A group of robotics laboratories needs a wheeled humanoid robot for its own experiments in remote handling. An operator in another room moves the robot's arms and hands with their own, so every joint from shoulder to fingertip must be commanded separately. The robot works at benches built for people, with fronts closed to the floor. It must move sideways along a bench without turning, pick up boxes and cases by their handles, and bow over the work.

It runs indoors on flat floors among people and apparatus. No cable may hang where it can catch. If power fails or someone presses stop, arms and grip must stay where they are, and one person must then be able to roll the robot aside. The laboratories assemble and repair it themselves.

| Need | Target or limit |
|---|---|
| Quantity | 20 a year |
| Payload | 10 kg in each hand, both at once, in short lifts out to arm's length |
| Handles | 25 mm diameter |
| Reach | at least 750 mm from shoulder to fingertip; 400 mm over a closed-front bench 900 mm high |
| Height | 1,500 to 1,900 mm |
| Doorway | 800 mm clear, arms hanging |
| Mass | at most 120 kg without payload |
| Travel | at least 0.8 m/s in any direction; stops within 1 m |
| Parking, power off | holds on a 1:20 ramp with full payload |
| Supply | 48 V battery, mean draw 180 W at work, 6 h a charge |
| Stop button | on the back, 1,000 to 1,400 mm high, in a 22 mm panel hole to IEC 60947-5-1 |

The designer's answer:

**What ten kilograms ask of each joint**

I give the arm human proportions: 282 mm from shoulder to elbow, 268 mm to the wrist, and 306 mm on to the fingertips. That makes 856 mm of reach. A load in the palm sits 125 mm beyond the wrist, so on a level arm it is 675 mm from the shoulder.

The load alone then asks 10 × 9.81 × 0.675 = 66 N m of a shoulder, 10 × 9.81 × 0.393 = 39 N m of an elbow and 12 N m of a wrist. Both hands together ask 132 N m of the waist. The links' own weight raises these to about 92, 47, 14 and 183 N m, by my estimate.

I want one joint design in few sizes. Flat strain wave reducers give repeated peaks of 19, 64, 123 and 261 N m in sizes 14, 20, 25 and 32. Size 20 fails at the shoulder and size 25 at the waist on the load alone. So size 32 drives the waist, 25 the shoulder's pitch and roll, 20 the arm twist and elbow, and 14 the forearm twist, wrist and neck. That makes eighteen drives. Belts from motors in the trunk would lighten the arms, but a belt cannot pass a joint that twists 160° each way.

The lifts exceed the continuous ratings. At the wrist, 5.4 N m carries 5.4 / (9.81 × 0.125) = 4.4 kg without a time limit, and that includes the hand. The brief asks for short lifts, so I accept this.

Each drive has a power-off brake. Multiplied by the gear, the brakes hold 20, 48, 96 and 240 N m before any help from friction. They have no manual release, because a released arm would fall. The price is that, without power, something caught by an arm can only be freed by pushing the joint past its brake. It may be a person, so a hand-held battery must be able to lift any one brake while others hold up whatever that joint carries, at the waist the whole upper body. How it reaches a single brake, past the covers and the drive's board, is to be worked out.

**A base that sidesteps and stays up**

Two driven wheels and castors cannot move sideways. Omni wheels can, and I choose three, 270 mm from the middle, because three always touch the floor. Four at that radius would put the tipping edges 191 mm out instead of 135 mm, but would need springs, and a sprung base sways under the arms. Three wheels at 340 mm would give 170 mm. But the front wheel's face already stands 297 mm ahead, and every millimetre there comes off the reach over a closed-front bench.

So weight goes low. The floor plate is 10 mm steel, about 13 kg, and the 10.5 kg battery lies on a tray just above the wheel motors. The pack follows from the brief: 180 W × 6 h / 0.9 = 1,200 Wh, or 25 Ah at 48 V.

Starting at 0.6 m/s² up a 1:20 ramp with 128 kg takes 140 N. The busiest wheel provides two thirds of it, 10.7 N m at 115 mm radius, against 16 N m rated. Each axle runs in two bearings of its own. If one wheel carried everything, 1,256 N at 22 mm from the 20 mm step would give 35 MPa before the keyway's notch effect.

A welded column of three 30 × 3 mm square tubes carries the waist. At its top the legs stand 43 mm from the axis. Their lines meet near the pitch axis, so they carry a bow mostly by bending. At most, a 290 N m bow puts 290 / 3 = 97 N m on each leg's 2.4 cm³ section modulus: 40 MPa before the welds' notch effect.

**Hinges, wrist and fingers**

Most hinges are forks: one cheek is driven, the other rides on a ball bearing that floats in its bore. The arm brackets are 7075-T6. The forearm frame has only one cheek, so it is 9 and 11 mm thick with an 18 mm radius inside its angle. The elbow axis sits 12 mm forward and the forearm 26 mm behind it, so that the arm can fold.

Two 61 mm long drives cannot share the wrist's centre. The bend drive forms the wrist's barrel. The swing drive sits 100 mm up the forearm and moves the barrel through a 22 mm crank and a bronze link. With the crank 45° over, the peak torque puts 19 / (0.022 × cos 45°) = 1.2 kN into the link, so a stay ties the drive to the wrist fork.

Each hand has three fingers and a thumb, with a worm servo at every joint: 24 axes in the two hands, which hold without power. A 98 N load hooked on three fingers round a 25 mm handle acts 21.7 mm from the finger's middle: 33 N × 0.0217 m = 0.71 N m, under the 0.8 N m rating. A straight finger presses with only 1 / 0.128 = 8 N continuously, so heavy things must be hooked or squeezed between the palms.

**Wires through turning joints**

Every drive is hollow. In the arms, three 1.5 mm cores (48 V, ground and a CAN pair) run from board to board through tubes of 6 or 15 mm bore, with rubber grips at the brackets; two more pass the shoulder's boards to feed the lower arm. Sixteen cores for arms, neck, camera and stop button pass the waist pitch joint through its drive's 15 mm tube, then rise in a 24 × 10 mm channel in the trunk's tongue.

**Making twenty a year**

Housings and shafts are turned, with a housing's seats cut in one chucking so that they line up. Brackets are milled from block or plate, and the base's plates and column are laser-cut, sawn, bent or welded steel. The skirt is too large to print in few pieces, so its three panels are thermoformed from ASA on a common form and differ in their vents; the three bands share another. Trunk, arm and head shells have too many shapes to pay for moulds. The largest are printed in PETG and the others in tough resin, then painted. The visor is formed from optical polycarbonate. Motors, reducers, brakes, bearings, wheels and finger servos are bought.

**Assembly and service**

Drives are built on the bench and exchanged whole. The base comes first, then column, waist, skirt and wheels, spine, neck and arms; shells and head follow. Arm covers come off in halves. The battery slides out once the front wheel, its skirt panel and one stop are removed, which is slow, but the pack is charged in place. A trial build must show that a laboratory can do all this with its own tools.

**Against the brief**

- **Payload:** met at the arm joints for short lifts with the load in the palm, by calculation. It is missed in three cases. A handle hooked in the fingers lies about 0.2 m from the wrist, and with a level hand 98 × 0.2 = 19.6 N m is over the wrist's 19, so the hand must be bent down. Facing between two wheels with level arms, the centre of mass moves about (20 × 0.675 + 20 × 0.26) / 128 = 0.15 m, past the 0.135 m edge. The computer keeps to a load chart: about 13 kg there, less when bowing. Facing a wheel, 20 kg is (0.27 − 0.15) / 2 = 0.06 m within the edges. Three screw feet between the wheels must back up the chart by catching a tip, and carry the robot while a wheel is off. The floor plate ends 0.24 m out, and a 240 N m bow alone brings the centre of mass to 240 / (128 × 9.81) = 0.19 m, so whether they catch that too, with a gap that clears a 1:20 ramp and little hidden from the laser scanners, is to be worked out. At a 45° bow with level arms the waist needs an estimated 288 N m against 261. The tongue has only about 3 mm to the pelvis shell, so a larger drive does not fit, and the chart excludes that pose too. Can the laboratories live with bent hands and shallower bows, if the base always turns a wheel toward a full load?
- **Handles:** met by the finger servos with the hand hanging, 0.71 N m a joint against 0.8, if three fingers share the load equally. One that takes over 0.8 / 0.0217 = 37 N passes its rating, so their shares are to be measured; the printed palm and fingers are still to be load-tested.
- **Reach:** met, 856 mm against 750, and √(856² − 434²) − 297 = 441 mm against 400 over the bench without bowing.
- **Height, doorway, mass:** met, 1,700 mm (1,500 to 1,900), 712 mm over the hands (800), and 108 kg (120).
- **Travel:** met by calculation. The wheels turn at 480°/s, which is 0.96 m/s against 0.8; a 0.6 m/s² ramp stops that in 0.77 m and 1.6 s, before the drive supply drops at 2 s. Should the computer fail to ramp, the robot could run on until then and need up to 2.6 m, which misses the limit. So a separate contactor on the power board cuts the wheels' supply as soon as stop is pressed, and drops their brakes. Then, as when the power fails, the brakes alone stop it in about 0.7 m on a flat floor. In a sidestep they also turn it, with about 56 N × 0.27 m = 15 N m, so how far the arms swing is to be tested. Down a 1:20 ramp only 84 − 63 = 21 N is left to slow 128 kg, which takes nearly 3 m from full speed. So the computer keeps to 0.5 m/s on ramps, which the brakes stop in 128 × 0.5² / (2 × 21) = 0.76 m. It may drive only with its centre of mass 55 mm inside every edge, so a load held far out is drawn in first.
- **Parking:** met with the load drawn in. The brakes hold at least 1.5 × 56 = 84 N against 63 N. Across the slope, level arms over a wheel raise its share to 63 × (2/3 + 0.15 / 0.81) = 54 N of 56, which is to be tested, and a 240 N m bow to 57 N, so the chart must bar such bows on ramps.
- **Holding without power:** missed in a deep bow, otherwise to be tested. A fully loaded level arm needs about 92 of the shoulder brake's 96 N m and 47 of the elbow's 48, and a deep bow needs more than the waist's 240 N m, so the reserve is gear friction. With the gears driven backward at about 70 %, they should hold 96 / 0.7 = 137, 69 and 343 N m, which must be tested under full load before release. Much stronger brakes would not slip before the reducers' momentary limits of 152, 76 and 359 N m, so the chart keeps every bow under 240 N m.
- **Rolling aside:** not shown yet. While the pack gives power, the key switch's third position lifts the wheel brakes from it, but the push that turns three 32:1 gearmotors backward has to be measured. With a flat pack or a blown main fuse someone must push against the brakes, with 84 N or more, which is to be tested.
- **Supply:** to be tested. Electronics 102 W, lifted brakes 40 W and motors 38 W make 180 W, with no reserve. The wheel contactor's coil takes 2 W of that, so the lifted brakes are held at 65 % of their voltage; at two thirds they would take 42 W.
- **Cables:** missed in places. About 20 mm lies bare above each wrist, and finger leads show at the joints. Elastic gaiters must cover them; how they fold at a bent wrist or finger is to be worked out, and their drag on the joints is to be tested.
- **Stop button:** met, on the back, 1,208 mm high (1,000 to 1,400), in a keyed 22.5 mm hole to IEC 60947-5-1.
- **Separate joints:** met, 19 separately driven axes from each shoulder to its fingertips; waist, neck and wheels make it 45 in all.
- **Quantity:** not costed.
- **Among people:** not shown. The laser scanners report only to the computer, so a risk assessment must settle what stops base and arms before they hurt someone.

One more test is due: the hand board's converter gives up to 42 W inside a closed palm, so its temperature must be measured with all servos pulling steadily.

The model that follows does not have the brake release, the screw feet and the gaiters yet. It cannot be released before they are in, and the joint brakes have held a full load.

design.py (build123d, millimetres) builds the pieces and their assembly, and ends with product, the parts list, where each made piece names the folder of its shop programs. Part 1 of 5:

FILE: design.py
"""Wheeled humanoid: a 45-axis upper body with two four-digit hands on three omni wheels."""

import math
from collections import defaultdict, namedtuple
from functools import cache

from build123d import *


# ---------------------------------------------------------------- axes
WHEEL_D, WHEEL_W, WHEEL_R = 230, 50, 270        # across, wide, from the middle
AXLE_Z = WHEEL_D / 2
WHEEL_ANGLES, CORNER_ANGLES = (-90, 30, 150), (-30, 90, 210)
RING_Z, RING_H, RING_D = 911, 21, 120           # waist ring
WAIST_Z, SHOULDER_Z, NECK_Z = 1030, 1334, 1425
SHOULDER_X = 188
ARM_LEAN = 10                                   # the arms hang this far out
UPPER_ARM, FOREARM = 282, 268
ARM_OFFSET = 9                                  # twist axis outside the shoulder's
ELBOW_AHEAD, FOREARM_BEHIND = 12, 26            # the elbow is set forward so that it folds
WALL, THIN_WALL = 2.5, 1.9                      # printed shells, and the head's

# ---------------------------------------------------------------- joint drives
Core = namedtuple("Core", "name bearing seal nose flat seat bore tube tube_bore pilot shield set_screw brake disc posts board_d board_t board_pcd board_m board_screw plug_in plug_out")
SMALL = Core("small", (12, 21, 5), (18, 3), 11, 0.4, 14, 9, 8, 6, 14, 3, (3, 5), 5, 1.3, 8.8, 42, 1.2, 35, 2, 12, 13.5, 12)      # bearing 6801
LARGE = Core("large", (25, 37, 7), (32, 4), 24, 1, 28, 19, 18, 15, 28, 4, (4, 6), 8, 2, 13, 68, 1.6, 60, 3, 18, 19, 14)      # bearing 6805
Size = namedtuple("Size", "n core d length gear race cup wave out_d out_pcd out_m ring_pcd ring_m ring_screw ring_depth count stator_d rotor_d stator_l bay ratio rated peak brake")
# Flat strain wave units, with their catalogue torques: rated at 2000 rpm, and repeated peak. They bear 31, 76, 152 and 359 N m for a moment.
SIZE_14 = Size(14, SMALL, 55, 61, 25, 11, 35, 6, 31, 25, 3, 49, 3, 25, 7, 4, 38, 23, 12, 43, 100, 5.4, 19, "light")
SIZE_20 = Size(20, SMALL, 70, 70, 30, 14, 50, 8, 46, 32, 4, 62, 4, 35, 12, 6, 50, 29, 16, 54, 160, 28, 64, "small")
SIZE_25 = Size(25, LARGE, 85, 90, 37, 17, 62, 10, 60, 48, 5, 77, 4, 40, 10, 6, 64, 38, 20, 70, 160, 47, 123, "large")
SIZE_32 = Size(32, LARGE, 112, 103, 43, 20, 82, 12, 80, 66, 6, 102, 5, 45, 10, 6, 85, 51, 27, 90, 160, 96, 261, "waist")
# N m at the motor. They hold 20, 48, 96 and 240 N m at the joint without help from the gear's friction. Driven back at 70 % they slip at 29, 69, 137 and 343, under the momentary limits.
BRAKES = {"light": 0.2, "small": 0.3, "large": 0.6, "waist": 1.5}
# A wheel's brake is weaker than its drive: if all three fall at once, the robot slows by 1.1 m/s2 at most and stays on its wheels. They hold it on a slope of 4 degrees.
WHEEL_BRAKE = 0.2
BRAKE_GAP, BRAKE_SETTING = 0.2, 0.5             # the air gap, and the room behind the disc's hub in which it is set
SIZES = (SIZE_14, SIZE_20, SIZE_25, SIZE_32)
BEARING_FIT, PRESS, BUSH_PRESS = 0.01, 0.03, 0.05       # on a bearing's journal, on a ground pin in a reamed hole, on a turned bush
BOND, SLIP, PILOT_PLAY = 0.02, 0.04, 0.15       # in a bonded seat, off a shaft that slides in, in a large milled pilot
SPRING_GAP, TUBE_BUSH_L = 0.7, 5                # the wave washer behind the rear bearing; the sleeve between shaft and wire tube
TUBE_PLAY = 0.15                                # turned off the wire tube, from its bonded end to behind that sleeve
SHIELD_ANGLES, POST_BACK, POST_THREAD = (-45, -135), 7.5, 5.5      # the end shield's set screws; a cover's threads, behind the reducer
LEAD = 0.4                                      # lead-in chamfers
BOARD_ANGLES, LEAD_ANGLE = (90, 210, 330), 30   # a board's screws, and the way of the motor's leads

# ---------------------------------------------------------------- bolted faces and brackets
Flange = namedtuple("Flange", "pcd m count depth bore spigot")      # depth: of the threads that it is screwed to


def output(s):
    return Flange(s.out_pcd, s.out_m, s.count, 2 * s.out_m + 1, s.core.pilot, 0)


def rear(s):
    return Flange(s.ring_pcd, s.ring_m, s.count, s.ring_depth, 24, s.bay)


HUB_FLANGE, NECK_FLANGE = Flange(47, 4, 6, 9, 12, 40), Flange(36, 4, 4, 9, 12, 22)
HAND_FLANGE = Flange(31.5, 5, 4, 8, 12, 20)     # ISO 9409-1-31.5-4-M5
DOWEL_L, DOWEL_SLIP = {3: 8, 4: 10, 5: 12, 6: 14, 8: 16}, 0.02      # a dowel as thick as its screws clocks each flange; its play in the piece that comes off
# An angle bracket: its cheek is on a hinge's axis and its foot, so far below (drop), so far along (reach) and aside (offset), on the next axis; cove: the radius inside the angle.
Bracket = namedtuple("Bracket", "cheek foot radius thick drop foot_t reach offset neck pad span stub tail way cove", defaults=(0, False, 0, 6, 0))
WAIST_FORK = Bracket(output(SIZE_32), output(SIZE_32), 41, 12, 75, 23, 56, 0, 26, 42, span=112, way=14)
NECK_BASE = Bracket(rear(SIZE_14), NECK_FLANGE, 27.5, 6, 29, 8, 30.5, 0, 16, 25)
NECK_BRACKET = Bracket(output(SIZE_14), output(SIZE_14), 27.5, 6, 29, 8, 30.5, 0, 16, 28)
SHOULDER_BRACKET = Bracket(rear(SIZE_25), output(SIZE_25), 42.5, 9, 44, 10, 42, 0, 30, 50, stub=True)
ARM_FORK = Bracket(output(SIZE_25), rear(SIZE_20), 34, 9, 76, 10, 48, ARM_OFFSET, 20, 37, span=100)
ELBOW_BRACKET = Bracket(rear(SIZE_20), HUB_FLANGE, 35, 7, 36.5, 8.5, 32, -ELBOW_AHEAD, 18, 29.5, stub=True)
ELBOW_FORK = Bracket(output(SIZE_20), rear(SIZE_14), 35, 7, 38, 8, 38, -FOREARM_BEHIND, 20, 29.5, span=78)
FOREARM_FRAME = Bracket(rear(SIZE_14), output(SIZE_14), 27.5, 9, 50, 11, 33, 0, 20, 22, tail=48, cove=18)
HAND_FORK = Bracket(output(SIZE_14), HAND_FLANGE, 27.5, 6, 32.5, 7.5, 32, 0, 13, 23, span=65.5)
IDLER_T, IDLER_SINK, STUB_L, IDLER_BEARING = 5, 16, 5.8, (17, 26, 5)      # a thicker idler has its screws sunk in bores of 16; bearing 6803
CAP_R, CAP_M = 19, 2.5                          # screws of the joint caps
HUB_D = 55
HUB_L = UPPER_ARM - ARM_FORK.drop - ARM_FORK.foot_t - SIZE_20.length - ELBOW_BRACKET.drop - ELBOW_BRACKET.foot_t
SWING_AT = ELBOW_FORK.drop + ELBOW_FORK.foot_t + SIZE_14.length + FOREARM_FRAME.foot_t + FOREARM_FRAME.drop      # swing drive below the elbow
LINK_L, LINK_W, LINK_T, CRANK_R, CRANK_T = FOREARM - SWING_AT, 13, 6, 22, 6
PRONG_IN, PRONG_OUT, PRONG_R, BRIDGE_T, BRIDGE_W, BRIDGE_SCREW, BUSH_D = 28.5, 33, 8.5, 12, 22, 12, 12
STAY_Y, STAY_T, STAY_R, STAY_SCREW, STAY_THREAD, CABLE_BUSH_L = 19, 8, 31.5, 16, 8, 4
Pin = namedtuple("Pin", "seat depth d length head")      # its pressed shank, its journal, and its head's diameter
LINK_PIN, TRUNNION = Pin(7, 5.5, 8, LINK_T + 0.6, 10), Pin(8, 7.4, 9, PRONG_OUT - SIZE_14.d / 2, 0)
WRIST_COVER_T, WAIST_COVER_T = 2.5, 4
WAIST_DOME, WAIST_RECESS = (88, 3), 80          # the waist cover's raised middle, and the room under it in which the harness turns
CORE, NECK_CORE, FINGER_LEAD = 1.5, 1, 0.6      # loose silicone cores, of which a twisted signal pair is as thick as one; the neck's; a finger's
CABLE_DEEP, GRIP_H, GRIP_L, GRIP_AT = 2.4, 4.6, 3, 22      # the harness in a bracket's slot, and the rubber that holds it there
LANE, LANES = CORE + 0.1, 8                     # the trunk's harness: two layers of eight cores
TRUNK_WAY, TRUNK_WINDOW = (24, 10), (14, 3.2)   # its notch in the waist housing and its channel in the tongue, wide and deep; the window of the rubber in them
TRUNK_GRIP_RS, TRUNK_R = (50, 67, 80), 60       # from the waist's axis: one grip in the notch and two in the channel; the harness between them, well inside the pelvis

# ---------------------------------------------------------------- trunk frame
TONGUE_R, TONGUE_W, TONGUE_H, TONGUE_NECK = 70, 36, 85, 36
COLLAR_D, COLLAR_T, COLLAR_FLANGE, TONGUE_SCREWS = 134, 10, Flange(123, 5, 6, 11, SIZE_32.d, 0), (9, 26)
SPINE_X, SPINE_T, SPINE_W, BLOCK_H, BLOCK_SCREW = 35, 9, 45, 24, 26
DOWEL, DOWEL_Y = (8, 16), 16
BLOCK_ZS = (WAIST_Z + TONGUE_H, 1258)
SPINE_SLOT, SPINE_BORE, BEAM_BORE = (52, 22), 58, 14      # ways for the harness
BEAM_TOP, BEAM_H, BEAM_Y, BEAM_SCREW = NECK_Z - NECK_BASE.drop - NECK_BASE.foot_t, 28, 58, (36, 1372)
PLATE_SCREWS, YOKE_SCREW = [(y, z) for y in (-10, 10) for z in (1366, 1378)], (40.5, 37)
HEAD_Z = NECK_Z + NECK_BRACKET.drop + NECK_BRACKET.foot_t + SIZE_14.length
FRAME_X, FRAME_T, FRAME_W, FRAME_TOP = -31, 3, 60, 1668
FACE_SCREW_ZS, NAPE_SCREW_Z, SKULL_SCREW, CAMERA_Z, CAMERA_SCREW = (1552, 1590), 1539, (16, 1658), 1623, 24

# ---------------------------------------------------------------- base
SKIRT = [(281, 90), (272, 138), (257, 212), (240, 286), (219, 359), (197, 433), (174, 506), (157, 580), (143, 654), (122, 727), (98, 801), (74, 874), (58, 930)]      # radius, height
HEM_Z, SKIRT_TOP, SKIRT_T = 130, 909, 3
BAND = [(232, 30), (248, 45), (263, 70), (271, 100), (273.5, 130), (274, 150)]
BAND_Z, BAND_T, BAND_END = 45, 3, 19
BAND_HOLE_Y, BAND_HOLE_ZS = 65, (72, 104)       # four small holes in each front band
WELL_X, WELL_R, WELL_SLOPE = 238, 118, 25       # the flat behind each wheel, and the slope round it
RELIEF_ZS, RELIEF_W, RELIEF_R, RELIEF_DEPTH = (330, 496), 104, 7, 5
RIM_R, ROOT_R = 5, 1.5                          # blends of what is pressed in
ROUNDS = [(0, 708, 60), (-28, 655, 54), (28, 655, 54)]      # bearing, height, across
ROUND_DEPTH = 2.5
ARCH_TOP, ARCH_W, ARCH_RIB = 255, 85, 9         # the sunk arch at the foot of each seam, and the rib that parts it: each from the seam
LINE_ZS, LINE_W, LINE_DEPTH = (305, 615), 4, 0.7      # the lines between the skirt's three tiers
SLOT_Z, SLOT_PITCH, SLOTS, SLOT_H = 336, 47, 6, 14
SLOT_FRONT, SLOT_PAST, SLOT_REAR = 24, 6, 20    # degrees from a seam: ahead of the front ones, behind them, beside the rear one
SEAM_TABS, SEAM_SCREW, SEAM_HOLE, TAB_W, TAB_DEPTH = {"low": 272, "middle": 500, "high": 770}, 14, 5.2, 44, 10      # heights; each screw from the seam
FLOOR_Z, FLOOR_T, FLOOR_R, FLOOR_FLAT = 47, 10, 241, 226
FLOOR_TOP = FLOOR_Z + FLOOR_T
BLOCK_X0, BLOCK_X1, BLOCK_W, BLOCK_TOP = 172, WELL_X - SKIRT_T, 48, 165       # wheel block
BLOCK_BOLTS, BLOCK_SIDE, BAND_SCREW_ZS, TRAY_BOLT_X = (186, 212), 36, (80, 110), 200
BLOCK_PLAY = 0.1                                # of its two dowels in the floor plate
AXLE_BEARING, AXLE_D, NUT_T, KEY_WAY, MOTOR_PCD = (25, 47, 12), 20, 9, 7, 76       # bearing 6005, locknut KMK5
HUB_W, HUB_SCREW_RS, ROLLERS = 44, (42, 60), 24
HUB_PLATE, HUB_CORNER, HUB_PLATE_T, HUB_FIELD, HUB_RING, HUB_EYE = 74, 15, 5, 2.5, (34, 48), (14, 1)
TUBE, TUBE_WALL, TUBE_R, LEG_R, LEG_LEAN, FOOT_T, TOP_T, TOP_D = 30, 3, 4.5, 172, 10, 8, 10, 150      # column
FOOT_XS, FOOT_Y = (152, 186), 29
TOP_Z = RING_Z - SIZE_32.length - TOP_T
RIB_T, RIB_W, RIB_INSET, RIB_ZS, RIB_STRUTS = 8, 18, SKIRT_T + 0.1, (200, 790), (260, 530, 760)
TRAY_T, TRAY_R, DECK_Z, DECK_T, DECK_R = 4, 226, 380, 4, 180
TRAY_TOP, DECK_TOP = BLOCK_TOP + TRAY_T, DECK_Z + DECK_T
PACK, PACK_Y, STRAP_W, STRAP_T, STRAP_X, STRAP_YS = (170, 260, 150), -20, 60, 1.5, 104, (-8, 28)       # battery
STRAP_Y, FOAM, FOAM_GAP, STOP_T, STOP_SCREW = sum(STRAP_YS) / 2, (140, 50, 3), 2, 2, (13, 24)
PANEL_X, PANEL_W, PANEL_Z, PANEL_SIDE, PANEL_T, PANEL_SCREW = 246, 104, 98, 34, 2, (222, 36)       # service panel in the rear band
SCANNER, SCANNER_AT, FAN, FAN_SCREW = 72, (170, 84), 60, 25      # a scanner beside each foot of the column
# On the tray and on the deck: bay, radius of the middle, length along the radius, width, height, and how far aside and turned
Unit = namedtuple("Unit", "bay radius length width height aside turn", defaults=(0, 0))
MAIN_FUSE, SAFETY_RELAY = Unit(1, 158, 24, 62, 28), Unit(2, 165, 23, 98, 120)
COMPUTER, CONVERTER, RADIO, SHUNT = Unit(0, 100, 110, 100, 52), Unit(2, 72, 54, 90, 34), Unit(2, 135, 56, 80, 26), Unit(2, 120, 36, 50, 34, 78, 90)
CONTACTORS = [Unit(1, 62, 40, 44, 56, side * 38) for side in (1, -1)]
TRAY_UNITS = [("Main fuse", MAIN_FUSE), ("Safety relay", SAFETY_RELAY)]
DECK_UNITS = [*(("Contactor", unit) for unit in CONTACTORS), ("Converter", CONVERTER), ("Computer", COMPUTER), ("Radio", RADIO), ("Shunt regulator", SHUNT)]
POWER_BOARD, POWER_AT, POWER_SCREW, POWER_MIDDLE, SPACER_H, CABLE_HOLE, GROMMET_D = (96, 140), 133, (31, 63), 11, 8, (130, 84), 30
WHEEL_CONTACTOR, WHEEL_CONTACTOR_AT = (36, 30, 38), (0, 35)      # on the power board, beside the middle screw
POWER_PLUGS = {"battery": (17.5, 60), "first contactor": (0, 60), "second contactor": (-17.5, 60),
               "left arm": (-42, 42), "right arm": (-42, 26), "waist": (-42, 10), "neck": (-42, -5), "shunt": (-41, -19), "computer": (-42, -40),
               "right wheel": (42, 42), "left wheel": (42, 24), "front wheel": (42, 6), "charge": (42, -12), "converter": (42, -31),
               "stop": (-20, -46), "key": (-4, -46), "fan": (9, -46), "coils": (-14, -55), "radio": (12, -55), "relay": (0, -64)}

# ---------------------------------------------------------------- shells: rows of (along, x from, x to, y half, fullness)
PELVIS = [(934, -73, 73, 58, 4), (957, -76, 76, 64, 3.5), (998, -84, 84, 72, 2.9), (1030, -87, 87, 76, 2.6), (1054, -84, 84, 72, 2.6), (1072, -77, 77, 63, 2.7), (1091, -60, 60, 48, 2.8)]
CHEST = [(1093, -107, 107, 77, 2.7), (1125, -114, 114, 83, 2.7), (1170, -125, 125, 90, 2.6), (1218, -133, 133, 95, 2.5), (1247, -123, 123, 95, 2.5), (1274, -108, 108, 93, 2.5),
         (1305, -90, 90, 89, 2.6), (1335, -74, 74, 82, 2.8), (1350, -61, 61, 75, 3), (1359, -47, 47, 68, 3.2)]
YOKE = [(14, 1262, 1428, 66, 2.4), (44, 1266, 1421, 65, 2.4), (80, 1276, 1403, 58, 2.2), (113, 1283, 1388, 52, 2)]      # along x; from and to are heights
KEEL = [(1096, -2, 2, 79, 2), (1125, -12, 12, 89, 2), (1170, -16, 16, 98, 2), (1230, -17, 17, 104, 2), (1290, -16, 16, 100, 2), (1325, -12, 12, 91, 2), (1340, -6, 6, 84, 2)]
KEEL_W, YOKE_Z = 20, 1342
STOP_Z, STOP_Y, STOP_BOSS, STOP_WALL, STOP_POCKET = 1208, 105, 46, 4, 36      # the stop button on the back; its pocket takes a socket of 25 across flats
DEVICE_HOLE, DEVICE_KEY = 22.5, (3.2, 24.3)     # IEC 60947-5-1 D22 with its keyway: wide, and over hole and keyway
CHEST_SLOTS, CHEST_LEAN = [(61, 77, 1148), (64, 82, 1189), (65, 84, 1228), (62, 80, 1265), (52, 75, 1299)], 25      # their middles; they are cut leaning outward, as the face does
CHEST_SLOT, CHEST_FLUTE, CHEST_HOLE = (42, 9), (90, 16), (60, 1282, 6)      # each slot lies in a shallow flute that runs from the keel; a hole between the upper two
DIMPLES, DIMPLE_D, DIMPLE_DEPTH = [(113, 61, 1222, 43, 2), (107, 48, 1140, 32, -13)], 54, 2      # on each flank: x, y, z, and the degrees by which it faces forward and up
KEEL_SEATS, KEEL_SEAT_X, KEEL_GRIP, LUG = [(1106, 78.5), (1148, 85.5), (1189, 91.5), (1228, 94), (1265, 92.5), (1299, 88)], 25, 3.5, 8      # the screws beside the keel: height and y of each head
SCORE_W, SCORE_DEPTH, HIP_R = 1.2, 0.8, 42      # panel lines in the printed shells; the one round each hip's cap
PELVIS_SCOOP, PELVIS_FACET, PELVIS_DIMPLE = (36, 1006), [(58, 1022), (40, 934)], (60, 1000, 5)      # a sunk U round the tongue's slot, wide and low; the line of each flank; a screw's dimple on it
DRUM_D, DRUM_X, DRUM_SCREW, DRUM_NOTCHES, DRUM_NOTCH = 100, 114, 45.5, 12, (1.2, 5, 9)
DOME_R, DOME_H, DOME_CAP_R, DOME_EYE, DOME_NOTCH = 47, 19, 30, (6, 14), (3, 4)      # the ring round the cap's middle; four notches in the rim
SLEEVE = [(8, 22, 53, 36, 2.6), (22, -2, 61, 52, 2.9), (38, -20, 66, 61, 3.4), (60, -31, 62, 64, 4), (88, -33, 56, 64, 3.8), (120, -32, 51, 53, 2.7), (152, -30, 49, 42, 2.2), (190, -25, 44, 35, 2), (226, -22, 40, 31, 2)]
SLEEVE_SLOTS, SLEEVE_SCREW = (126, 161), (ARM_OFFSET + 12, 62)
SLEEVE_LINE, SLEEVE_RIBS, SLEEVE_FACET = (ARM_OFFSET + 3, 84, 196), (107, 143.5, 178), [(31, -48), (53, -33), (56, -58), (41, -114), (30, -76)]      # a line down it, the shallow grooves across that, and a sunk facet
ARMPIT_FACET, SLEEVE_DIMPLES = [(-25, -88), (-8, -64), (-17, -126)], [(-17, -150), (14, -214), (20, -214)]      # a second facet, and the dimples of small screws
CUFF = [(ELBOW_FORK.drop + ELBOW_FORK.foot_t, -42, 42, 37, 2.2), (55, -50, 50, 43, 2.1), (71, -51, 51, 50, 2), (119.5, -51, 51, 52, 2.15)]
GAUNTLET = [(120.5, -50.5, 50.5, 52, 2.2), (150, -49, 49, 53, 2.4), (190, -47.5, 47.5, 52, 2.4), (219, -46, 46, 50, 2.5)]
CREST, WRIST_TAB = [(33, 60), (22, 96), (0, 114)], (14, 30)      # on the back of the forearm: half of a U that is scored in the cuff, and a sunk tab at the wrist
BAND_GROOVES, GROOVE_W, CROSS_SCREW = (86, 166), 4.4, (44, 135)
CUFF_PAD, CUFF_PAD_AT, FLUTE_XS, FLUTE = (52, 50), (55, 92), (-27, -18, -9, 9, 18, 27), (3.5, 14)      # on the palm's side: a raised cover, its y and its middle; flutes at the wrist
POST_R, POST_GRIP = 4.6, 3.5                    # the posts of the arm's covers
SKULL_Z, SKULL_R, SKULL_W = 1614, 85, 69
FACE = [(1473, -12, 40, 27, 2.2), (1483, -32, 57, 40, 2.2), (1502, -42, 67, 49, 2.2), (1540, -50, 80, 59, 2.2), (1590, -55, 91, 69, 2.2), (1620, -56, 94, 73, 2.2), (1636, -52, 89, 72, 2.2)]
NAPE = [(1470, -40, 58, 35, 2.2), (1490, -47, 67, 43, 2.2), (1530, -52, 72, 54, 2.2), (1585, -56, 76, 65, 2.2)]
CROWN, NAPE_Z, BROW_Z, VISOR_TOP, VISOR_END = (-12, 9), 1565, 1644, 1638, -20
CHIN_BAR, VISOR_SILL = (1576, 1599), (1598, 1618)       # heights at the visor's front and at its ends
VISOR_T, VISOR_LAP, VISOR_BOND = 1.5, 5, 0.05
EAR, FACE_SLOTS = (45, 1600, 13), [(29, 1528, 18), (26, 1646, 14)]

# ---------------------------------------------------------------- hands, from the wrist's centre
FINGERS = [(-35, -178), (5, -178), (45, -166)]  # across and height of each knuckle, index first
LEAD_HOLES, LEAD_Z, THUMB_LEAD_Z, PLUG_WAY = (12, -12, 10), 60, 48, 8      # where each finger's leads pass the palm, in holes that take their plug
FINGER_Y, PALM_Y0, PALM_Y1 = 5, 13, 23
THUMB, THUMB_LEAN = (-35, 80, -128), 50
PHALANX, FINGER_W, FINGER_BACK, FINGER_FRONT, NOSE_R, TIP_L = 42, 19, 9, 7.6, 7.4, 44
PAD_T, PAD_L, PAD_AT = 1.6, 20, 11
SLACK_X, SLACK_Z, SLACK_PITCH, SLACK_Y = 5.5, 14, 5, -6.9      # the leads' meander behind a finger's servo: its swing, first crossing, pitch and plane
TONGUE, DRIVE_KEY = (10, 6.5), 5                # a finger drive's nose, wide and round, and its square pin
SERVO_BODY, SERVO_NECK = (14, 12), 9.6          # its gear case, which begins so far behind the nose's axis
COVER_W, COVER_BACK, COVER_FROM, COVER_TO, THUMB_COVER_TO, COVER_T = 37, 22, 7, 97, 66.5, 1.6
POST_ZS, THUMB_POST_Z, POST_Y, EAR_SCREW = (66, 88), 60, -16, (11, 22)
PALM_SCREWS, WEDGE_SCREWS = [(-9, -79), (22.5, -79), (54, -79), (-8, -147), (24, -144), (54, -136)], [(-47, -131), (-23, -131)]
HAND_BOARD, HAND_BOARD_AT, HAND_BOARD_SCREW = (46, 40), (24, -112), (19, 16)
HAND_PLUGS = {"bus": (0, 19), "upper left": (-22, 6), "lower left": (-22, -6), "upper right": (22, 6), "lower right": (22, -6), "lower": (0, -19)}      # their mouths


# ================================================================ helpers
PITCH = {2: 0.4, 2.5: 0.45, 3: 0.5, 4: 0.7, 5: 0.8, 6: 1, 8: 1.25}
CLEAR = {2: 2.4, 2.5: 2.9, 3: 3.4, 4: 4.5, 5: 5.5, 6: 6.6, 8: 9}
HEAD = {2: 3.8, 2.5: 4.5, 3: 5.5, 4: 7, 5: 8.5, 6: 10, 8: 13}      # ISO 4762
UP, DOWN = (Align.CENTER, Align.CENTER, Align.MIN), (Align.CENTER, Align.CENTER, Align.MAX)
FLIP = Rot(0, 180, 0)
TAPPER, TAPPER_PILOT = 2.9, 2.4                 # thread-forming screws in the printed pieces


def frame(origin, z, y=None):
    """A place with its z and y along these directions."""
    z = Vector(z).normalized()
    return Plane(origin, z_dir=z).location if y is None else Plane(origin, Vector(y).cross(z), z).location


def point(place, *p):
    return (place * Pos(*p)).position


def way(place, v=(0, 0, 1)):
    return point(place, *v) - place.position


def polar(r, angle):
    return r * math.cos(math.radians(angle)), r * math.sin(math.radians(angle))


def bolt_circle(pcd, count):
    """Bolts on a circle; none lies on -y, where the harness runs."""
    return [Pos(*polar(pcd / 2, (45 if count == 4 else 0) + 360 * k / count)) for k in range(count)]


def drilled(d, depth):
    Cylinder(d / 2, depth, align=DOWN, mode=Mode.SUBTRACT)


def tapped(m, depth, through=False):
    drilled(m, depth)
    if not through:
        drilled(m - PITCH[m], depth + 2 * PITCH[m])


def countersunk(m, depth):
    drilled(CLEAR[m], depth)
    Cone(m / 2, 1.12 * m, 0.62 * m, align=DOWN, mode=Mode.SUBTRACT)


def counterbored(d, bore_d, bore_depth, depth):
    drilled(d, depth)
    drilled(bore_d, bore_depth)


def reamed(d, depth):
    """A blind hole, with its drill's point under the reamer's end."""
    drill = round(d - 0.2, 1)
    counterbored(drill, d, depth, depth + 0.5)
    with Locations((0, 0, -depth - 0.5)):
        Cone(0, drill / 2, 0.3 * drill, align=DOWN, mode=Mode.SUBTRACT)


def dowel_place(f):
    """On a flange's bolt circle, opposite the harness."""
    return Pos(0, f.pcd / 2)


def dowel_seat(d):
    reamed(d - PRESS, DOWEL_L[d] / 2 + 1)


def dowel_hole(d, depth):
    drilled(d + DOWEL_SLIP, depth)


def outline(points, plane=Plane.XY):
    with BuildSketch(plane) as sketch:
        with BuildLine():
            Polyline(*points, close=True)
        make_face()
    return sketch.sketch


def section(points):
    """Half the section of a round piece, from (diameter, z)."""
    return outline([(d / 2, z) for d, z in points], Plane.XZ)


def tube_points(bore, d, z0, z1, c=0.3):
    """A ring's section with its four edges broken."""
    return [(bore + 2 * c, z0), (d - 2 * c, z0), (d, z0 + c), (d, z1 - c), (d - 2 * c, z1), (bore + 2 * c, z1), (bore, z1 - c), (bore, z0 + c)]


def lobe(radius, *bases):
    """A disc that runs out along its tangents to each base, a pair of corners taken anticlockwise."""
    with BuildSketch() as sketch:
        Circle(radius)
        for first, second in bases:
            touch = [polar(radius, math.degrees(math.atan2(y, x) + way * math.acos(radius / math.hypot(x, y)))) for (x, y), way in ((first, -1), (second, 1))]
            Polygon((0, 0), touch[0], first, second, touch[1], align=None)
    return sketch.sketch


def zone(x=(-600, 600), y=(-600, 600), z=(-600, 1800)):
    return Solid.make_box(x[1] - x[0], y[1] - y[0], z[1] - z[0], Plane((x[0], y[0], z[0])))


def even(rows, count=16):
    """Rows at even steps, on curves that pass through the given ones and never overshoot them."""
    steps = [math.hypot(b[0] - a[0], max(abs(v - u) for u, v in zip(a[1:4], b[1:4]))) for a, b in zip(rows, rows[1:])]
    rates = [[(v - u) / h for u, v in zip(a, b)] for a, b, h in zip(rows, rows[1:], steps)]
    slopes = [rates[0], *([2 * p * q / (p + q) if p * q > 0 else 0 for p, q in zip(a, b)] for a, b in zip(rates, rates[1:])), rates[-1]]
    for i in range(count):
        s, k = i * sum(steps) / (count - 1), 0
        while k < len(steps) - 1 and s > steps[k]:
            s, k = s - steps[k], k + 1
        t, h = s / steps[k], steps[k]
        yield [(1 + 2 * t) * (1 - t) ** 2 * a + t * (1 - t) ** 2 * h * p + t * t * (3 - 2 * t) * b + t * t * (t - 1) * h * q for a, b, p, q in zip(rows[k], rows[k + 1], slopes[k], slopes[k + 1])]


def skin(rows, wall=0, closed=(False, False), at=Plane.XY):
    """A smooth body along z through rows; with a wall, the room inside it, which runs past each end that is not closed."""
    rows = list(even(rows))
    if wall:
        near = [(rows[max(k - 1, 0)], rows[min(k + 1, len(rows) - 1)]) for k in range(len(rows))]
        rows = [[r[0], *(r[i] + way * wall * math.hypot(1, (b[i] - a[i]) / (b[0] - a[0])) for i, way in ((1, 1), (2, -1), (3, -1))), r[4]] for r, (a, b) in zip(rows, near)]
        for end, inner, way, shut in ((0, 1, 1, closed[0]), (-1, -2, -1, closed[1])):
            t = way * (abs(wall) if shut else -0.5) / (rows[inner][0] - rows[end][0])
            rows[end] = [u + t * (v - u) for u, v in zip(rows[end], rows[inner])]
    wires = []
    for z, x0, x1, half, n in rows:
        points = []
        for k in range(24):
            c, s = polar(1, 37.5 + 15 * k)
            r = (abs(c) ** n + abs(s) ** n) ** (-1 / n)
            points.append(at.from_local_coords(((x0 + x1) / 2 + r * c * (x1 - x0) / 2, r * s * half, z)))
        wires.append(Wire([Edge.make_spline(points, periodic=True, parameters=list(range(25)))]))
    return Solid.make_loft(wires)


# ================================================================ skirt and band: x pointing out over a wheel for the skirt, midway between two for the band
@cache
def bell_line(rows, inset):
    """The outline of the skirt or the band in the xz plane, so far under its face."""
    line = Edge.make_spline([Vector(r, 0, z) for r, z in rows])
    places = [(line.position_at(k / 24), line.tangent_at(k / 24)) for k in range(25)]
    return Edge.make_spline([p + Vector(-t.Z, 0, t.X) * inset for p, t in places])


def bell(rows, inset, start=-88, sweep=176):
    line = bell_line(tuple(rows), inset)
    a, b = line.position_at(0), line.position_at(1)
    face = Face(Wire([line, *Wire.make_polygon([b, (0, 0, b.Z), (0, 0, a.Z), a], close=False).edges()]))
    return Solid.revolve(face.rotate(Axis.Z, start), sweep, Axis.Z)


def on_bell(rows, z, inset=0):
    """The place at that height, with z out of the face and y up it."""
    line = bell_line(tuple(rows), 0)
    low, high = 0, 1
    for _ in range(30):
        low, high = ((low + high) / 2, high) if line.position_at((low + high) / 2).Z < z else (low, (low + high) / 2)
    up = line.tangent_at(low)
    return frame(line.position_at(low), (up.Z, 0, -up.X), up) * Pos(0, 0, -inset)


def well(inset):
    """The hollow in which a wheel stands."""
    r = WELL_R + inset * math.tan(math.radians(WELL_SLOPE / 2))
    return Solid.make_cone(r, r + 60 / math.tan(math.radians(WELL_SLOPE)), 60, Plane((WELL_X - inset, 0, AXLE_Z), (0, 0, -1), (1, 0, 0)))


def eased(body, inset):
    """Its rims and its steep roots rounded, as the hot sheet lies over the tool."""
    body = body.solid()
    for convex, radius, least in ((True, RIM_R - inset, 8), (False, ROOT_R + inset, WELL_SLOPE + 6)):
        sides, creases = defaultdict(list), []
        for face in body.faces():
            for edge in face.edges():
                sides[edge].append(face)
        for edge, faces in sides.items():
            at = edge @ 0.5
            a, b = faces[0].normal_at(at), faces[-1].normal_at(at)
            if at.X > 100 and BAND[0][1] + 5 < at.Z < SKIRT_TOP and least < a.get_angle(b) < 85 and (a.cross(b).dot(edge % 0.5) > 0) == convex:
                creases.append(edge)
        body = body.fillet(radius, creases) if creases else body
    return body


def half_arch(inset):
    """What is pressed in beside the +y seam, with walls that slope 30 degrees; it runs on below the hem."""
    middle, half = (HEM_Z + ARCH_TOP) / 2, (ARCH_W - ARCH_RIB) / 2
    face, rise = on_bell(SKIRT, middle), ARCH_TOP - middle
    base = Plane(Rot(0, 0, 60 - math.degrees((ARCH_RIB + half) / face.position.X)) * face)
    outlines = []
    for lift in (-10, 2):
        out = (lift + 2.5) * math.sqrt(3) + 2 * inset
        with BuildSketch() as sketch:
            with BuildLine():
                spring, apex, low = (-half - out, -10), (half + out - 4, rise + 6 + 1.3 * out), -rise - 22 - out
                Polyline(apex, (half + out + 4, low), (spring[0], low), spring)
                TangentArc(spring, apex, tangent=(0, 1))
            make_face()
            fillet(sketch.vertices().filter_by(lambda v: v.Y < low + 1 or v.Y > rise / 2), 15 + 0.9 * out)
        outlines.append(base.offset(lift) * sketch.face().outer_wire())
    return Solid.make_loft(outlines, ruled=True)


@cache
def skirt_form(inset):
    """The skirt's face with its wheel well, triangular relief, three rounds, two half arches and two lines pressed in."""
    foot, tip = (on_bell(SKIRT, z).position for z in RELIEF_ZS)
    base = Plane(frame(foot, (tip.Z - foot.Z, 0, foot.X - tip.X), tip - foot))
    high = (tip - foot).length
    inradius = RELIEF_W * high / (RELIEF_W + math.hypot(RELIEF_W, high))
    triangles = []
    for lift in (-32, 8):      # the relief's walls lean 45 degrees
        f = 1 + (inset * math.sqrt(2) + lift + 14) / inradius
        sharp = Face(Wire.make_polygon([(x * f, inradius + (y - inradius) * f, 0) for x, y in ((-RELIEF_W, 0), (RELIEF_W, 0), (0, high))]))
        triangles.append(base.offset(lift) * sharp.fillet_2d(RELIEF_R + 0.6 * inset, sharp.vertices()).outer_wire())
    relief = Solid.make_loft(triangles, ruled=True) - bell(SKIRT, inset + RELIEF_DEPTH, -66, 132)
    run = math.sqrt(3)      # the rounds' walls slope 30 degrees
    cones = [Solid.make_cone(d / 2 + 2 * inset - 12 * run, d / 2 + 2 * inset + 2 * run, 14, Plane(Rot(0, 0, a) * on_bell(SKIRT, z, 12))) for a, z, d in ROUNDS]
    cones += [arch := half_arch(inset), arch.mirror(Plane.XZ)]
    floor = bell(SKIRT, inset + ROUND_DEPTH, -66, 132)
    vees = [Face(Wire.make_polygon([point(on_bell(SKIRT, z, inset), 0, *p) for p in ((0, -LINE_DEPTH), (LINE_W, LINE_DEPTH), (-LINE_W, LINE_DEPTH))])) for z in LINE_ZS]
    return eased(bell(SKIRT, inset) - well(inset) - relief - [cone - floor for cone in cones], inset) - [Solid.revolve(vee.rotate(Axis.Z, -90), 180, Axis.Z) for vee in vees]


@cache
def skirt_third():
    """A third of the skirt, as it is formed and trimmed."""
    return (skirt_form(0) - skirt_form(SKIRT_T)) & extrude(outline([(0, 0), polar(600, -60), polar(600, 60)], Plane.XY.offset(HEM_Z)), SKIRT_TOP - HEM_Z, mode=Mode.PRIVATE)


def skirt_slots(degrees):
    """The vent slots across one seam: their heights, and how far each reaches from it."""
    return [(z, on_bell(SKIRT, z).position.X * math.sin(math.radians(degrees))) for z in (SLOT_Z + k * SLOT_PITCH for k in range(SLOTS))]


def seam_radius(z):
    """How the skirt curves across a seam at that height."""
    face = on_bell(SKIRT, z)
    return face.position.X / way(face).X


def seam_screw(z, side):
    """On the skirt's face, to one side of a seam that lies on x."""
    r = seam_radius(z)
    return on_bell(SKIRT, z, r) * Rot(0, side * math.degrees(math.asin(SEAM_SCREW / r)), 0) * Pos(0, 0, r)


def panel_holes():
    return [Rot(0, 0, 60 * side) * seam_screw(z, -side) for side in (-1, 1) for z in SEAM_TABS.values()]


def make_skirt_panel(vents):
    """Vents: how far the slots run in from its -y and its +y seam. Unscrewed, it tilts out at the top and lifts from behind its wheel."""
    third = skirt_third()
    with BuildPart() as panel:
        add(third)
        for side, degrees in zip((-1, 1), vents):
            seam = Rot(0, 0, 60 * side)
            with BuildSketch(Plane(seam * frame((100, 0, 0), (1, 0, 0), (0, 0, 1)))):
                for z, reach in skirt_slots(degrees):
                    with Locations((0, z)):
                        SlotOverall(2 * reach, SLOT_H)
            extrude(amount=200, mode=Mode.SUBTRACT)
        with Locations(*[p * Pos(0, 0, 1) for p in panel_holes()]):      # wide enough for the welded frame's scatter
            Cone(SEAM_HOLE / 2 - 0.01, SEAM_HOLE / 2 + 0.01, 2 * SKIRT_T, align=DOWN, mode=Mode.SUBTRACT)
    return panel.part


@cache
def band_form(inset):
    """The band's face between two wheels, x pointing out midway between them."""
    return eased(bell(BAND, inset, -64, 128) - [zone(x=(WELL_X - inset, 400)).rotate(Axis.Z, a) for a in (-60, 60)], inset)


BAND_HALF = WELL_X * math.sin(math.radians(60)) - BAND_END * math.cos(math.radians(60)) - 3


def band_screws():
    return [Rot(0, 0, 60 * side) * frame((WELL_X, -side * BLOCK_SIDE, z), (1, 0, 0)) for side in (-1, 1) for z in BAND_SCREW_ZS]


def service_holes():
    return [frame((BAND[-1][0], k * PANEL_SIDE, PANEL_Z), (1, 0, 0)) for k in (-1, 1)]


def band_holes():
    """Each is drilled along the radius."""
    faces = [on_bell(BAND, z) for z in BAND_HOLE_ZS]
    return [Rot(0, 0, side * math.degrees(math.asin(BAND_HOLE_Y / face.position.X))) * face for face in faces for side in (-1, 1)]


def make_band(service=False):
    with BuildPart() as band:
        add(band_form(0) - band_form(BAND_T))
        add(zone(y=(-BAND_HALF, BAND_HALF), z=(BAND_Z, HEM_Z - 0.5)), mode=Mode.INTERSECT)
        with Locations(*band_screws()):
            drilled(CLEAR[4], 2 * BAND_T)
        if service:
            with Locations(*service_holes()):
                drilled(25, 20)
        else:
            with Locations(*[p * Pos(0, 0, 1) for p in band_holes()]):
                drilled(CLEAR[4], 2 * BAND_T)
    return band.part


# ================================================================ trunk shells: printed
PELVIS_SCREW_Y, PELVIS_SCREW_Z = 17, 975
WAIST_X = WAIST_FORK.reach + WAIST_FORK.thick


def print_section(shell, **limits):
    """As much of a shell as the resin printer takes; the sections are bonded, filled and painted as one"""
    with BuildPart() as piece:
        add(shell)
        add(zone(**limits), mode=Mode.INTERSECT)
    return piece.part


@cache
def pelvis_half():
    outer = skin(PELVIS)
    bosses = [frame((WAIST_X, y, PELVIS_SCREW_Z), (1, 0, 0)) for y in (-PELVIS_SCREW_Y, PELVIS_SCREW_Y)]
    with BuildPart() as shell:
        add(outer - skin(PELVIS, WALL))
        add(zone(x=(0.2, 100)), mode=Mode.INTERSECT)
        add(zone(x=(0, TONGUE_W / 2 + 1), z=(WAIST_Z - 6, 1100)), mode=Mode.SUBTRACT)      # the tongue's slot
        hip = Plane((0, 0, WAIST_Z), z_dir=(1, 0, 0))
        add(Solid.make_cylinder(HIP_R + SCORE_W, 100, hip) - Solid.make_cylinder(HIP_R, 100, hip) - skin(PELVIS, SCORE_DEPTH), mode=Mode.SUBTRACT)
        (wide, low), (x, z, d) = PELVIS_SCOOP, PELVIS_DIMPLE
        with BuildSketch(Plane.XZ, mode=Mode.PRIVATE) as marks:
            with Locations((0, low + 60)):
                SlotOverall(120, 2 * wide, rotation=90)
            add(outline([*PELVIS_FACET, *((u + SCORE_W, v) for u, v in PELVIS_FACET[::-1])]))
            with Locations((x, z)):
                Circle(d / 2)
        add(extrude(marks.sketch, 100, both=True, mode=Mode.PRIVATE) - skin(PELVIS, SCORE_DEPTH), mode=Mode.SUBTRACT)
        inside = skin(PELVIS, 1)
        add([Solid.make_cylinder(5.5, 20, Plane(p)) & inside for p in bosses])
        with Locations(*[p * Pos(0, 0, 20) for p in bosses]):
            counterbored(CLEAR[3], 6.4, 17, 20)
    return shell.part


def make_pelvis_shell(side):
    return print_section(pelvis_half(), y=sorted((0, side * 100)))


@cache
def trunk():
    """The trunk's skin on the +x side, in one piece."""
    along_x = Plane((0, 0, 0), (0, 0, 1), (1, 0, 0))
    outer = skin(CHEST) + skin(YOKE, at=along_x)
    room = skin(CHEST, WALL) + skin(YOKE, WALL, at=along_x)
    with BuildPart() as half:
        add(outer - room)
        add(zone(x=(0.1, 200)), mode=Mode.INTERSECT)
        add(zone(x=(0, SPINE_X + 0.6), z=(CHEST[-1][0] - 0.5, 1500)), mode=Mode.SUBTRACT)      # the collar plate shows here
        add(zone(x=(0, 42), y=(-30, 30), z=(BEAM_TOP, 1500)), mode=Mode.SUBTRACT)              # room for the neck's barrel
    return half.part


def keel_seats(*sides):
    return [frame((side * KEEL_SEAT_X, -y, z), (0, -1, 0), (0, 0, 1)) for side in sides for z, y in KEEL_SEATS]


def make_chest_shell(mirrored=False):
    """A quarter of the chest: front left and rear right, or mirrored the other two."""
    with BuildPart() as shell:
        add(trunk())
        add(zone(x=(KEEL_W + 0.2, 200), y=(-200, -0.2), z=(1000, YOKE_Z - 0.2)), mode=Mode.INTERSECT)
        inside, floor, back = skin(CHEST, 1), skin(CHEST, DIMPLE_DEPTH), skin(CHEST, DIMPLE_DEPTH + WALL)
        for x, y, z, facing, tilt in DIMPLES:
            at = Plane(Pos(x, -y, z) * Rot(0, 0, -facing) * Rot(0, 90 - tilt, 0)).offset(-20)
            add((Solid.make_cone(DIMPLE_D / 2 - 9, DIMPLE_D / 2 + 16, 25, at) & inside) - back)
            add(Solid.make_cone(DIMPLE_D / 2 - 7, DIMPLE_D / 2 + 2, 25, at) - floor, mode=Mode.SUBTRACT)
        planes = [Plane(Pos(x, -y, z) * Rot(0, 0, CHEST_LEAN) * Plane.XZ.location).offset(-20) for x, y, z in CHEST_SLOTS]
        with BuildSketch(*planes):
            SlotOverall(*CHEST_SLOT)
        extrude(amount=50, mode=Mode.SUBTRACT)
        with BuildSketch(*planes, mode=Mode.PRIVATE) as flutes:
            with Locations(((CHEST_SLOT[0] - CHEST_SLOT[1] - CHEST_FLUTE[0] + CHEST_FLUTE[1]) / 2, 0)):      # its end is concentric with the slot's
                SlotOverall(*CHEST_FLUTE)
        add(extrude(flutes.sketch, 50, mode=Mode.PRIVATE) - skin(CHEST, SCORE_DEPTH), mode=Mode.SUBTRACT)
        with BuildSketch(Plane.XZ):
            with Locations(CHEST_HOLE[:2]):
                Circle(CHEST_HOLE[2] / 2)
        extrude(amount=120, mode=Mode.SUBTRACT)
        add([Solid.make_cylinder(LUG / 2, 10, Plane(p).offset(-KEEL_GRIP)) & inside for p in keel_seats(1)])
        with Locations(*[p * Pos(0, 0, 3) for p in keel_seats(1)]):
            counterbored(3.2, 6, 3, 3 + KEEL_GRIP)
        if mirrored:
            mirror(about=Plane.YZ, mode=Mode.REPLACE)
    return shell.part


KEEL_SCREW_ZS = [z + BLOCK_H / 2 for z in BLOCK_ZS]


STOP_AT = frame((0, -STOP_Y, STOP_Z), (0, -1, 0), (0, 0, 1))


def device_hole():
    """For a panel device, whose lug points up y."""
    with BuildSketch() as sketch:
        Circle(DEVICE_HOLE / 2)
        Rectangle(DEVICE_KEY[0], DEVICE_KEY[1] - DEVICE_HOLE / 2, align=(Align.CENTER, Align.MIN))
    return sketch.sketch


def make_keel(stop=False):
    """The ridged middle strip, to whose lugs two quarters are screwed; the one on the back has a boss for the stop button."""
    inside = skin(CHEST, 1)
    bosses = [frame((0, -TONGUE_NECK, z), (0, -1, 0)) for z in KEEL_SCREW_ZS]
    with BuildPart() as keel:
        add(skin(CHEST) + skin(KEEL) - skin(CHEST, WALL))
        add(zone(x=(-KEEL_W, KEEL_W), y=(-200, 0), z=(1000, YOKE_Z - 0.2)), mode=Mode.INTERSECT)
        add([Solid.make_cylinder(6.5, 80, Plane(p)) & inside for p in bosses])
        with Locations(*[p * Pos(0, 0, 80) for p in bosses]):
            counterbored(CLEAR[4], 7.6, 76, 80)
        for z, y in KEEL_SEATS:
            face, high = KEEL_GRIP + 0.05 - y, (z - LUG / 2, z + LUG / 2)      # printed pads stand a little proud
            lug = zone((KEEL_W - 5, KEEL_SEAT_X + LUG / 2), (face, face + LUG), high) + (zone((KEEL_W - 5, KEEL_W), (-200, face), high) & inside)
            add([lug, lug.mirror(Plane.YZ)])
        with Locations(*[p * Pos(0, 0, -KEEL_GRIP) for p in keel_seats(-1, 1)]):
            drilled(TAPPER_PILOT, LUG + 0.1)
        if stop:
            boss = Solid.make_cylinder(STOP_BOSS / 2, 14, Plane(STOP_AT).offset(-14))
            add([boss & zone(x=(-KEEL_W, KEEL_W)), boss & zone(y=(-STOP_Y, 9 - STOP_Y))])      # where it is wider than the keel, it laps the chest's quarters
            extrude(STOP_AT * device_hole(), -STOP_WALL, mode=Mode.SUBTRACT)
            with Locations(STOP_AT * Pos(0, 0, -STOP_WALL)):
                drilled(STOP_POCKET, 20)
    return keel.part


@cache
def shoulder_yoke():
    """The cover over one shoulder drive."""
    inside = skin(YOKE, 1, at=Plane((0, 0, 0), (0, 0, 1), (1, 0, 0)))
    bosses = [Pos(YOKE_SCREW[0], y, BEAM_TOP) for y in (-YOKE_SCREW[1], YOKE_SCREW[1])]
    with BuildPart() as yoke:
        add(trunk())
        add(zone(z=(YOKE_Z, 1500)), mode=Mode.INTERSECT)
        boss = Solid.make_cylinder(4.5, 40, Plane(bosses[1])) & inside
        add([boss, boss.mirror(Plane.XZ)])
        with Locations(*[p * Pos(0, 0, 40) for p in bosses]):
            counterbored(CLEAR[3], 6, 36, 40)
    return yoke.part


def make_yoke(side):
    return print_section(shoulder_yoke(), y=sorted((0, side * 100)))


# ================================================================ arm shells: printed
DRUM_L = SHOULDER_X - SHOULDER_BRACKET.drop - SHOULDER_BRACKET.foot_t - DRUM_X


def drum_screws():
    return [Pos(*polar(DRUM_SCREW, a)) for a in (45, 225)]


def make_shoulder_drum():
    with BuildPart() as drum:
        revolve(section(tube_points(DRUM_D - 2 * WALL, DRUM_D, 0, DRUM_L, 0.6)), Axis.Z)
        with Locations((0, 0, DRUM_L)), PolarLocations(DRUM_D / 2, DRUM_NOTCHES):
            Box(*DRUM_NOTCH, align=(Align.MAX, Align.CENTER, Align.MAX), mode=Mode.SUBTRACT)
        with Locations(*drum_screws()):
            Cylinder(2.8, DRUM_L, align=UP)
            with Locations(FLIP):
                drilled(TAPPER_PILOT, 12)
    return drum.part


DOME_SCREW, DOME_GRIP, DOME_RIM = 25, 5, 13.5


def make_shoulder_dome():
    with BuildPart() as dome:
        with BuildSketch(Plane.XZ):
            Ellipse(DOME_R, DOME_H)
            Rectangle(DOME_R, DOME_RIM, align=Align.MIN, mode=Mode.INTERSECT)
            Polygon((0, 3), (DOME_CAP_R, 3), (DOME_CAP_R, DOME_RIM - 1.5), (DOME_CAP_R + 1.5, DOME_RIM - 1.5), (DOME_CAP_R + 1.5, DOME_H), (0, DOME_H), align=None, mode=Mode.SUBTRACT)
        revolve(axis=Axis.Z)
        with PolarLocations(DOME_R, 4, 45):
            Box(2 * DOME_NOTCH[0], DOME_NOTCH[1], DOME_H, align=UP, mode=Mode.SUBTRACT)
        with Locations((-DOME_SCREW, 0, 3), (DOME_SCREW, 0, 3)):
            drilled(CLEAR[CAP_M], 3)
    return dome.part


def make_shoulder_cap():
    """Sits in the dome; two screws hold both."""
    with BuildPart() as cap:
        with BuildSketch(Plane.XZ):
            Ellipse(DOME_R, DOME_H)
            with Locations((0, 3)):
                Rectangle(DOME_CAP_R - 0.2, DOME_H, align=Align.MIN, mode=Mode.INTERSECT)
            with Locations((DOME_EYE[0] / 2, DOME_H - SCORE_DEPTH)):
                Rectangle((DOME_EYE[1] - DOME_EYE[0]) / 2, 1, align=Align.MIN, mode=Mode.SUBTRACT)
        revolve(axis=Axis.Z)
        with Locations((-DOME_SCREW, 0, DOME_H), (DOME_SCREW, 0, DOME_H)):
            counterbored(CLEAR[CAP_M], 5.4, DOME_H - DOME_GRIP, DOME_H)
    return cap.part

def make_joint_cap(radius):
    with BuildPart() as cap:
        with BuildSketch(Plane.XZ):
            with BuildLine():
                Polyline((0, 3.4), (0, 0), (radius, 0), (radius, 0.8), (radius - 2.5, 2.6), (radius - 10, 3.4), close=True)
            make_face()
        revolve(axis=Axis.Z)
        with Locations((-CAP_R, 0, 3.4), (CAP_R, 0, 3.4)):
            counterbored(CLEAR[CAP_M], 5.4, 1.9, 3.4)
        with Locations((0, 0, 3.4)):
            drilled(5, SCORE_DEPTH)
    return cap.part


ARM_Y = ARM_FORK.reach + ARM_FORK.thick
DOWNWARD = Plane((0, 0, 0), (1, 0, 0), (0, 0, -1))


def posts(x, s, front, back):
    """Where a cover's two halves bear on what they hide, so far down the arm; z outward."""
    return [frame((x, -front, -s), (0, -1, 0)), frame((x, back, -s), (0, 1, 0))]


def on_housing(x, rear_at, size):
    return posts(x, rear_at + size.length - size.gear - POST_BACK, size.d / 2, size.d / 2)


SLEEVE_POSTS = on_housing(ARM_OFFSET, ARM_FORK.drop + ARM_FORK.foot_t, SIZE_20)
CUFF_POSTS = on_housing(0, CUFF[0][0], SIZE_14)
GAUNTLET_POSTS = posts(0, SWING_AT + FOREARM_FRAME.tail - BRIDGE_T / 2, FOREARM_FRAME.reach + FOREARM_FRAME.thick, PRONG_OUT)


def add_posts(places, rows):
    inside = skin(rows, 1, at=DOWNWARD)
    add([Solid.make_cylinder(POST_R, 40, Plane(p)) & inside for p in places])
    with Locations(*[p * Pos(0, 0, 40) for p in places]):
        counterbored(CLEAR[3], 6, 40 - POST_GRIP, 40)


@cache
def arm_sleeve():
    """The upper arm's cover before it is halved, from the shoulder's centre, x outward and the arm down z."""
    (x, s), (line, top, end) = SLEEVE_SCREW, SLEEVE_LINE
    pads = [frame((x, side * ARM_Y, -s), (0, side, 0)) for side in (-1, 1)]
    inside = skin(SLEEVE, 1, at=DOWNWARD)
    with BuildPart() as sleeve:
        add(skin(SLEEVE, at=DOWNWARD) - skin(SLEEVE, WALL, (True, False), DOWNWARD))
        add([Solid.make_cylinder(6, 10, Plane(p)) & inside for p in pads])
        with BuildSketch(Plane.XZ):
            Circle(DOME_R + 1.5)
            Polygon((0, 0), (-60, 0), (-60, -100), (-32, -86), (-2, -44), align=None)      # cut away under the armpit
            with Locations(*[(line, -s) for s in SLEEVE_SLOTS]):
                SlotOverall(30, 5)
        extrude(amount=80, both=True, mode=Mode.SUBTRACT)
        with BuildSketch(Plane.XZ, mode=Mode.PRIVATE) as marks:
            with Locations((line, -(top + end) / 2)):
                Rectangle(SCORE_W, end - top)
            with Locations(*[(line, -s) for s in SLEEVE_RIBS]):
                SlotOverall(22, 3)
            add([outline(SLEEVE_FACET), outline(ARMPIT_FACET)])
            with Locations(*SLEEVE_DIMPLES):
                Circle(2)
        add(extrude(marks.sketch, 80, both=True, mode=Mode.PRIVATE) - skin(SLEEVE, SCORE_DEPTH, at=DOWNWARD), mode=Mode.SUBTRACT)
        with Locations(*[p * Pos(0, 0, 10) for p in pads]):
            counterbored(CLEAR[3], 6.4, 7.5, 10)
        add_posts(SLEEVE_POSTS, SLEEVE)
    return sleeve.part


def make_arm_shell(side):
    return print_section(arm_sleeve(), y=sorted((0, side * 100)), z=(-SLEEVE_SLOTS[1], 0))


def make_arm_taper(side):
    return print_section(arm_sleeve(), y=sorted((0, side * 100)), z=(-300, -SLEEVE_SLOTS[1]))


def groove(rows, s):
    """What is taken off all round to part two of the forearm's bands, with a vent in front and behind."""
    return (zone(z=(-s - GROOVE_W / 2, -s + GROOVE_W / 2)) - skin(rows, 1.2, at=DOWNWARD)) + zone(x=(-20, 20), z=(-s - 1.5, -s + 1.5))


def make_forearm_cuff(side):
    """Half of the forearm's upper cover, from the elbow's height, the arm down z."""
    with BuildPart() as cuff:
        add(skin(CUFF, at=DOWNWARD) - skin(CUFF, WALL, (True, False), DOWNWARD))
        add(groove(CUFF, BAND_GROOVES[0]), mode=Mode.SUBTRACT)
        with BuildSketch(Plane.XZ.offset(-CUFF_PAD_AT[0]), mode=Mode.PRIVATE) as plan:
            with Locations((0, -CUFF_PAD_AT[1])):
                RectangleRounded(*CUFF_PAD, 4)
        pad = extrude(plan.sketch, 20, mode=Mode.PRIVATE)
        add(pad.chamfer(1.5, None, pad.faces().sort_by(Axis.Y)[-1].edges()) - skin(CUFF, 1.6, at=DOWNWARD))
        with BuildSketch(Plane.XZ, mode=Mode.PRIVATE) as crest:
            with BuildLine():
                Spline(*[(x, -s) for x, s in CREST], *[(-x, -s) for x, s in CREST[-2::-1]])
            trace(line_width=2 * SCORE_W)
        add(extrude(crest.sketch, 70, dir=(0, -1, 0), mode=Mode.PRIVATE) - skin(CUFF, SCORE_DEPTH, at=DOWNWARD), mode=Mode.SUBTRACT)
        with Locations((0, 0, -CUFF[0][0])):
            drilled(SIZE_14.d + 0.4, 5)
        add_posts(CUFF_POSTS, CUFF)
        add(zone(y=sorted((0, side * 100))), mode=Mode.INTERSECT)
    return cuff.part


def cross_screws():
    """On the seam between the lower cover's halves, z toward the back."""
    return [frame((side * CROSS_SCREW[0], 0, -CROSS_SCREW[1]), (0, 1, 0)) for side in (-1, 1)]
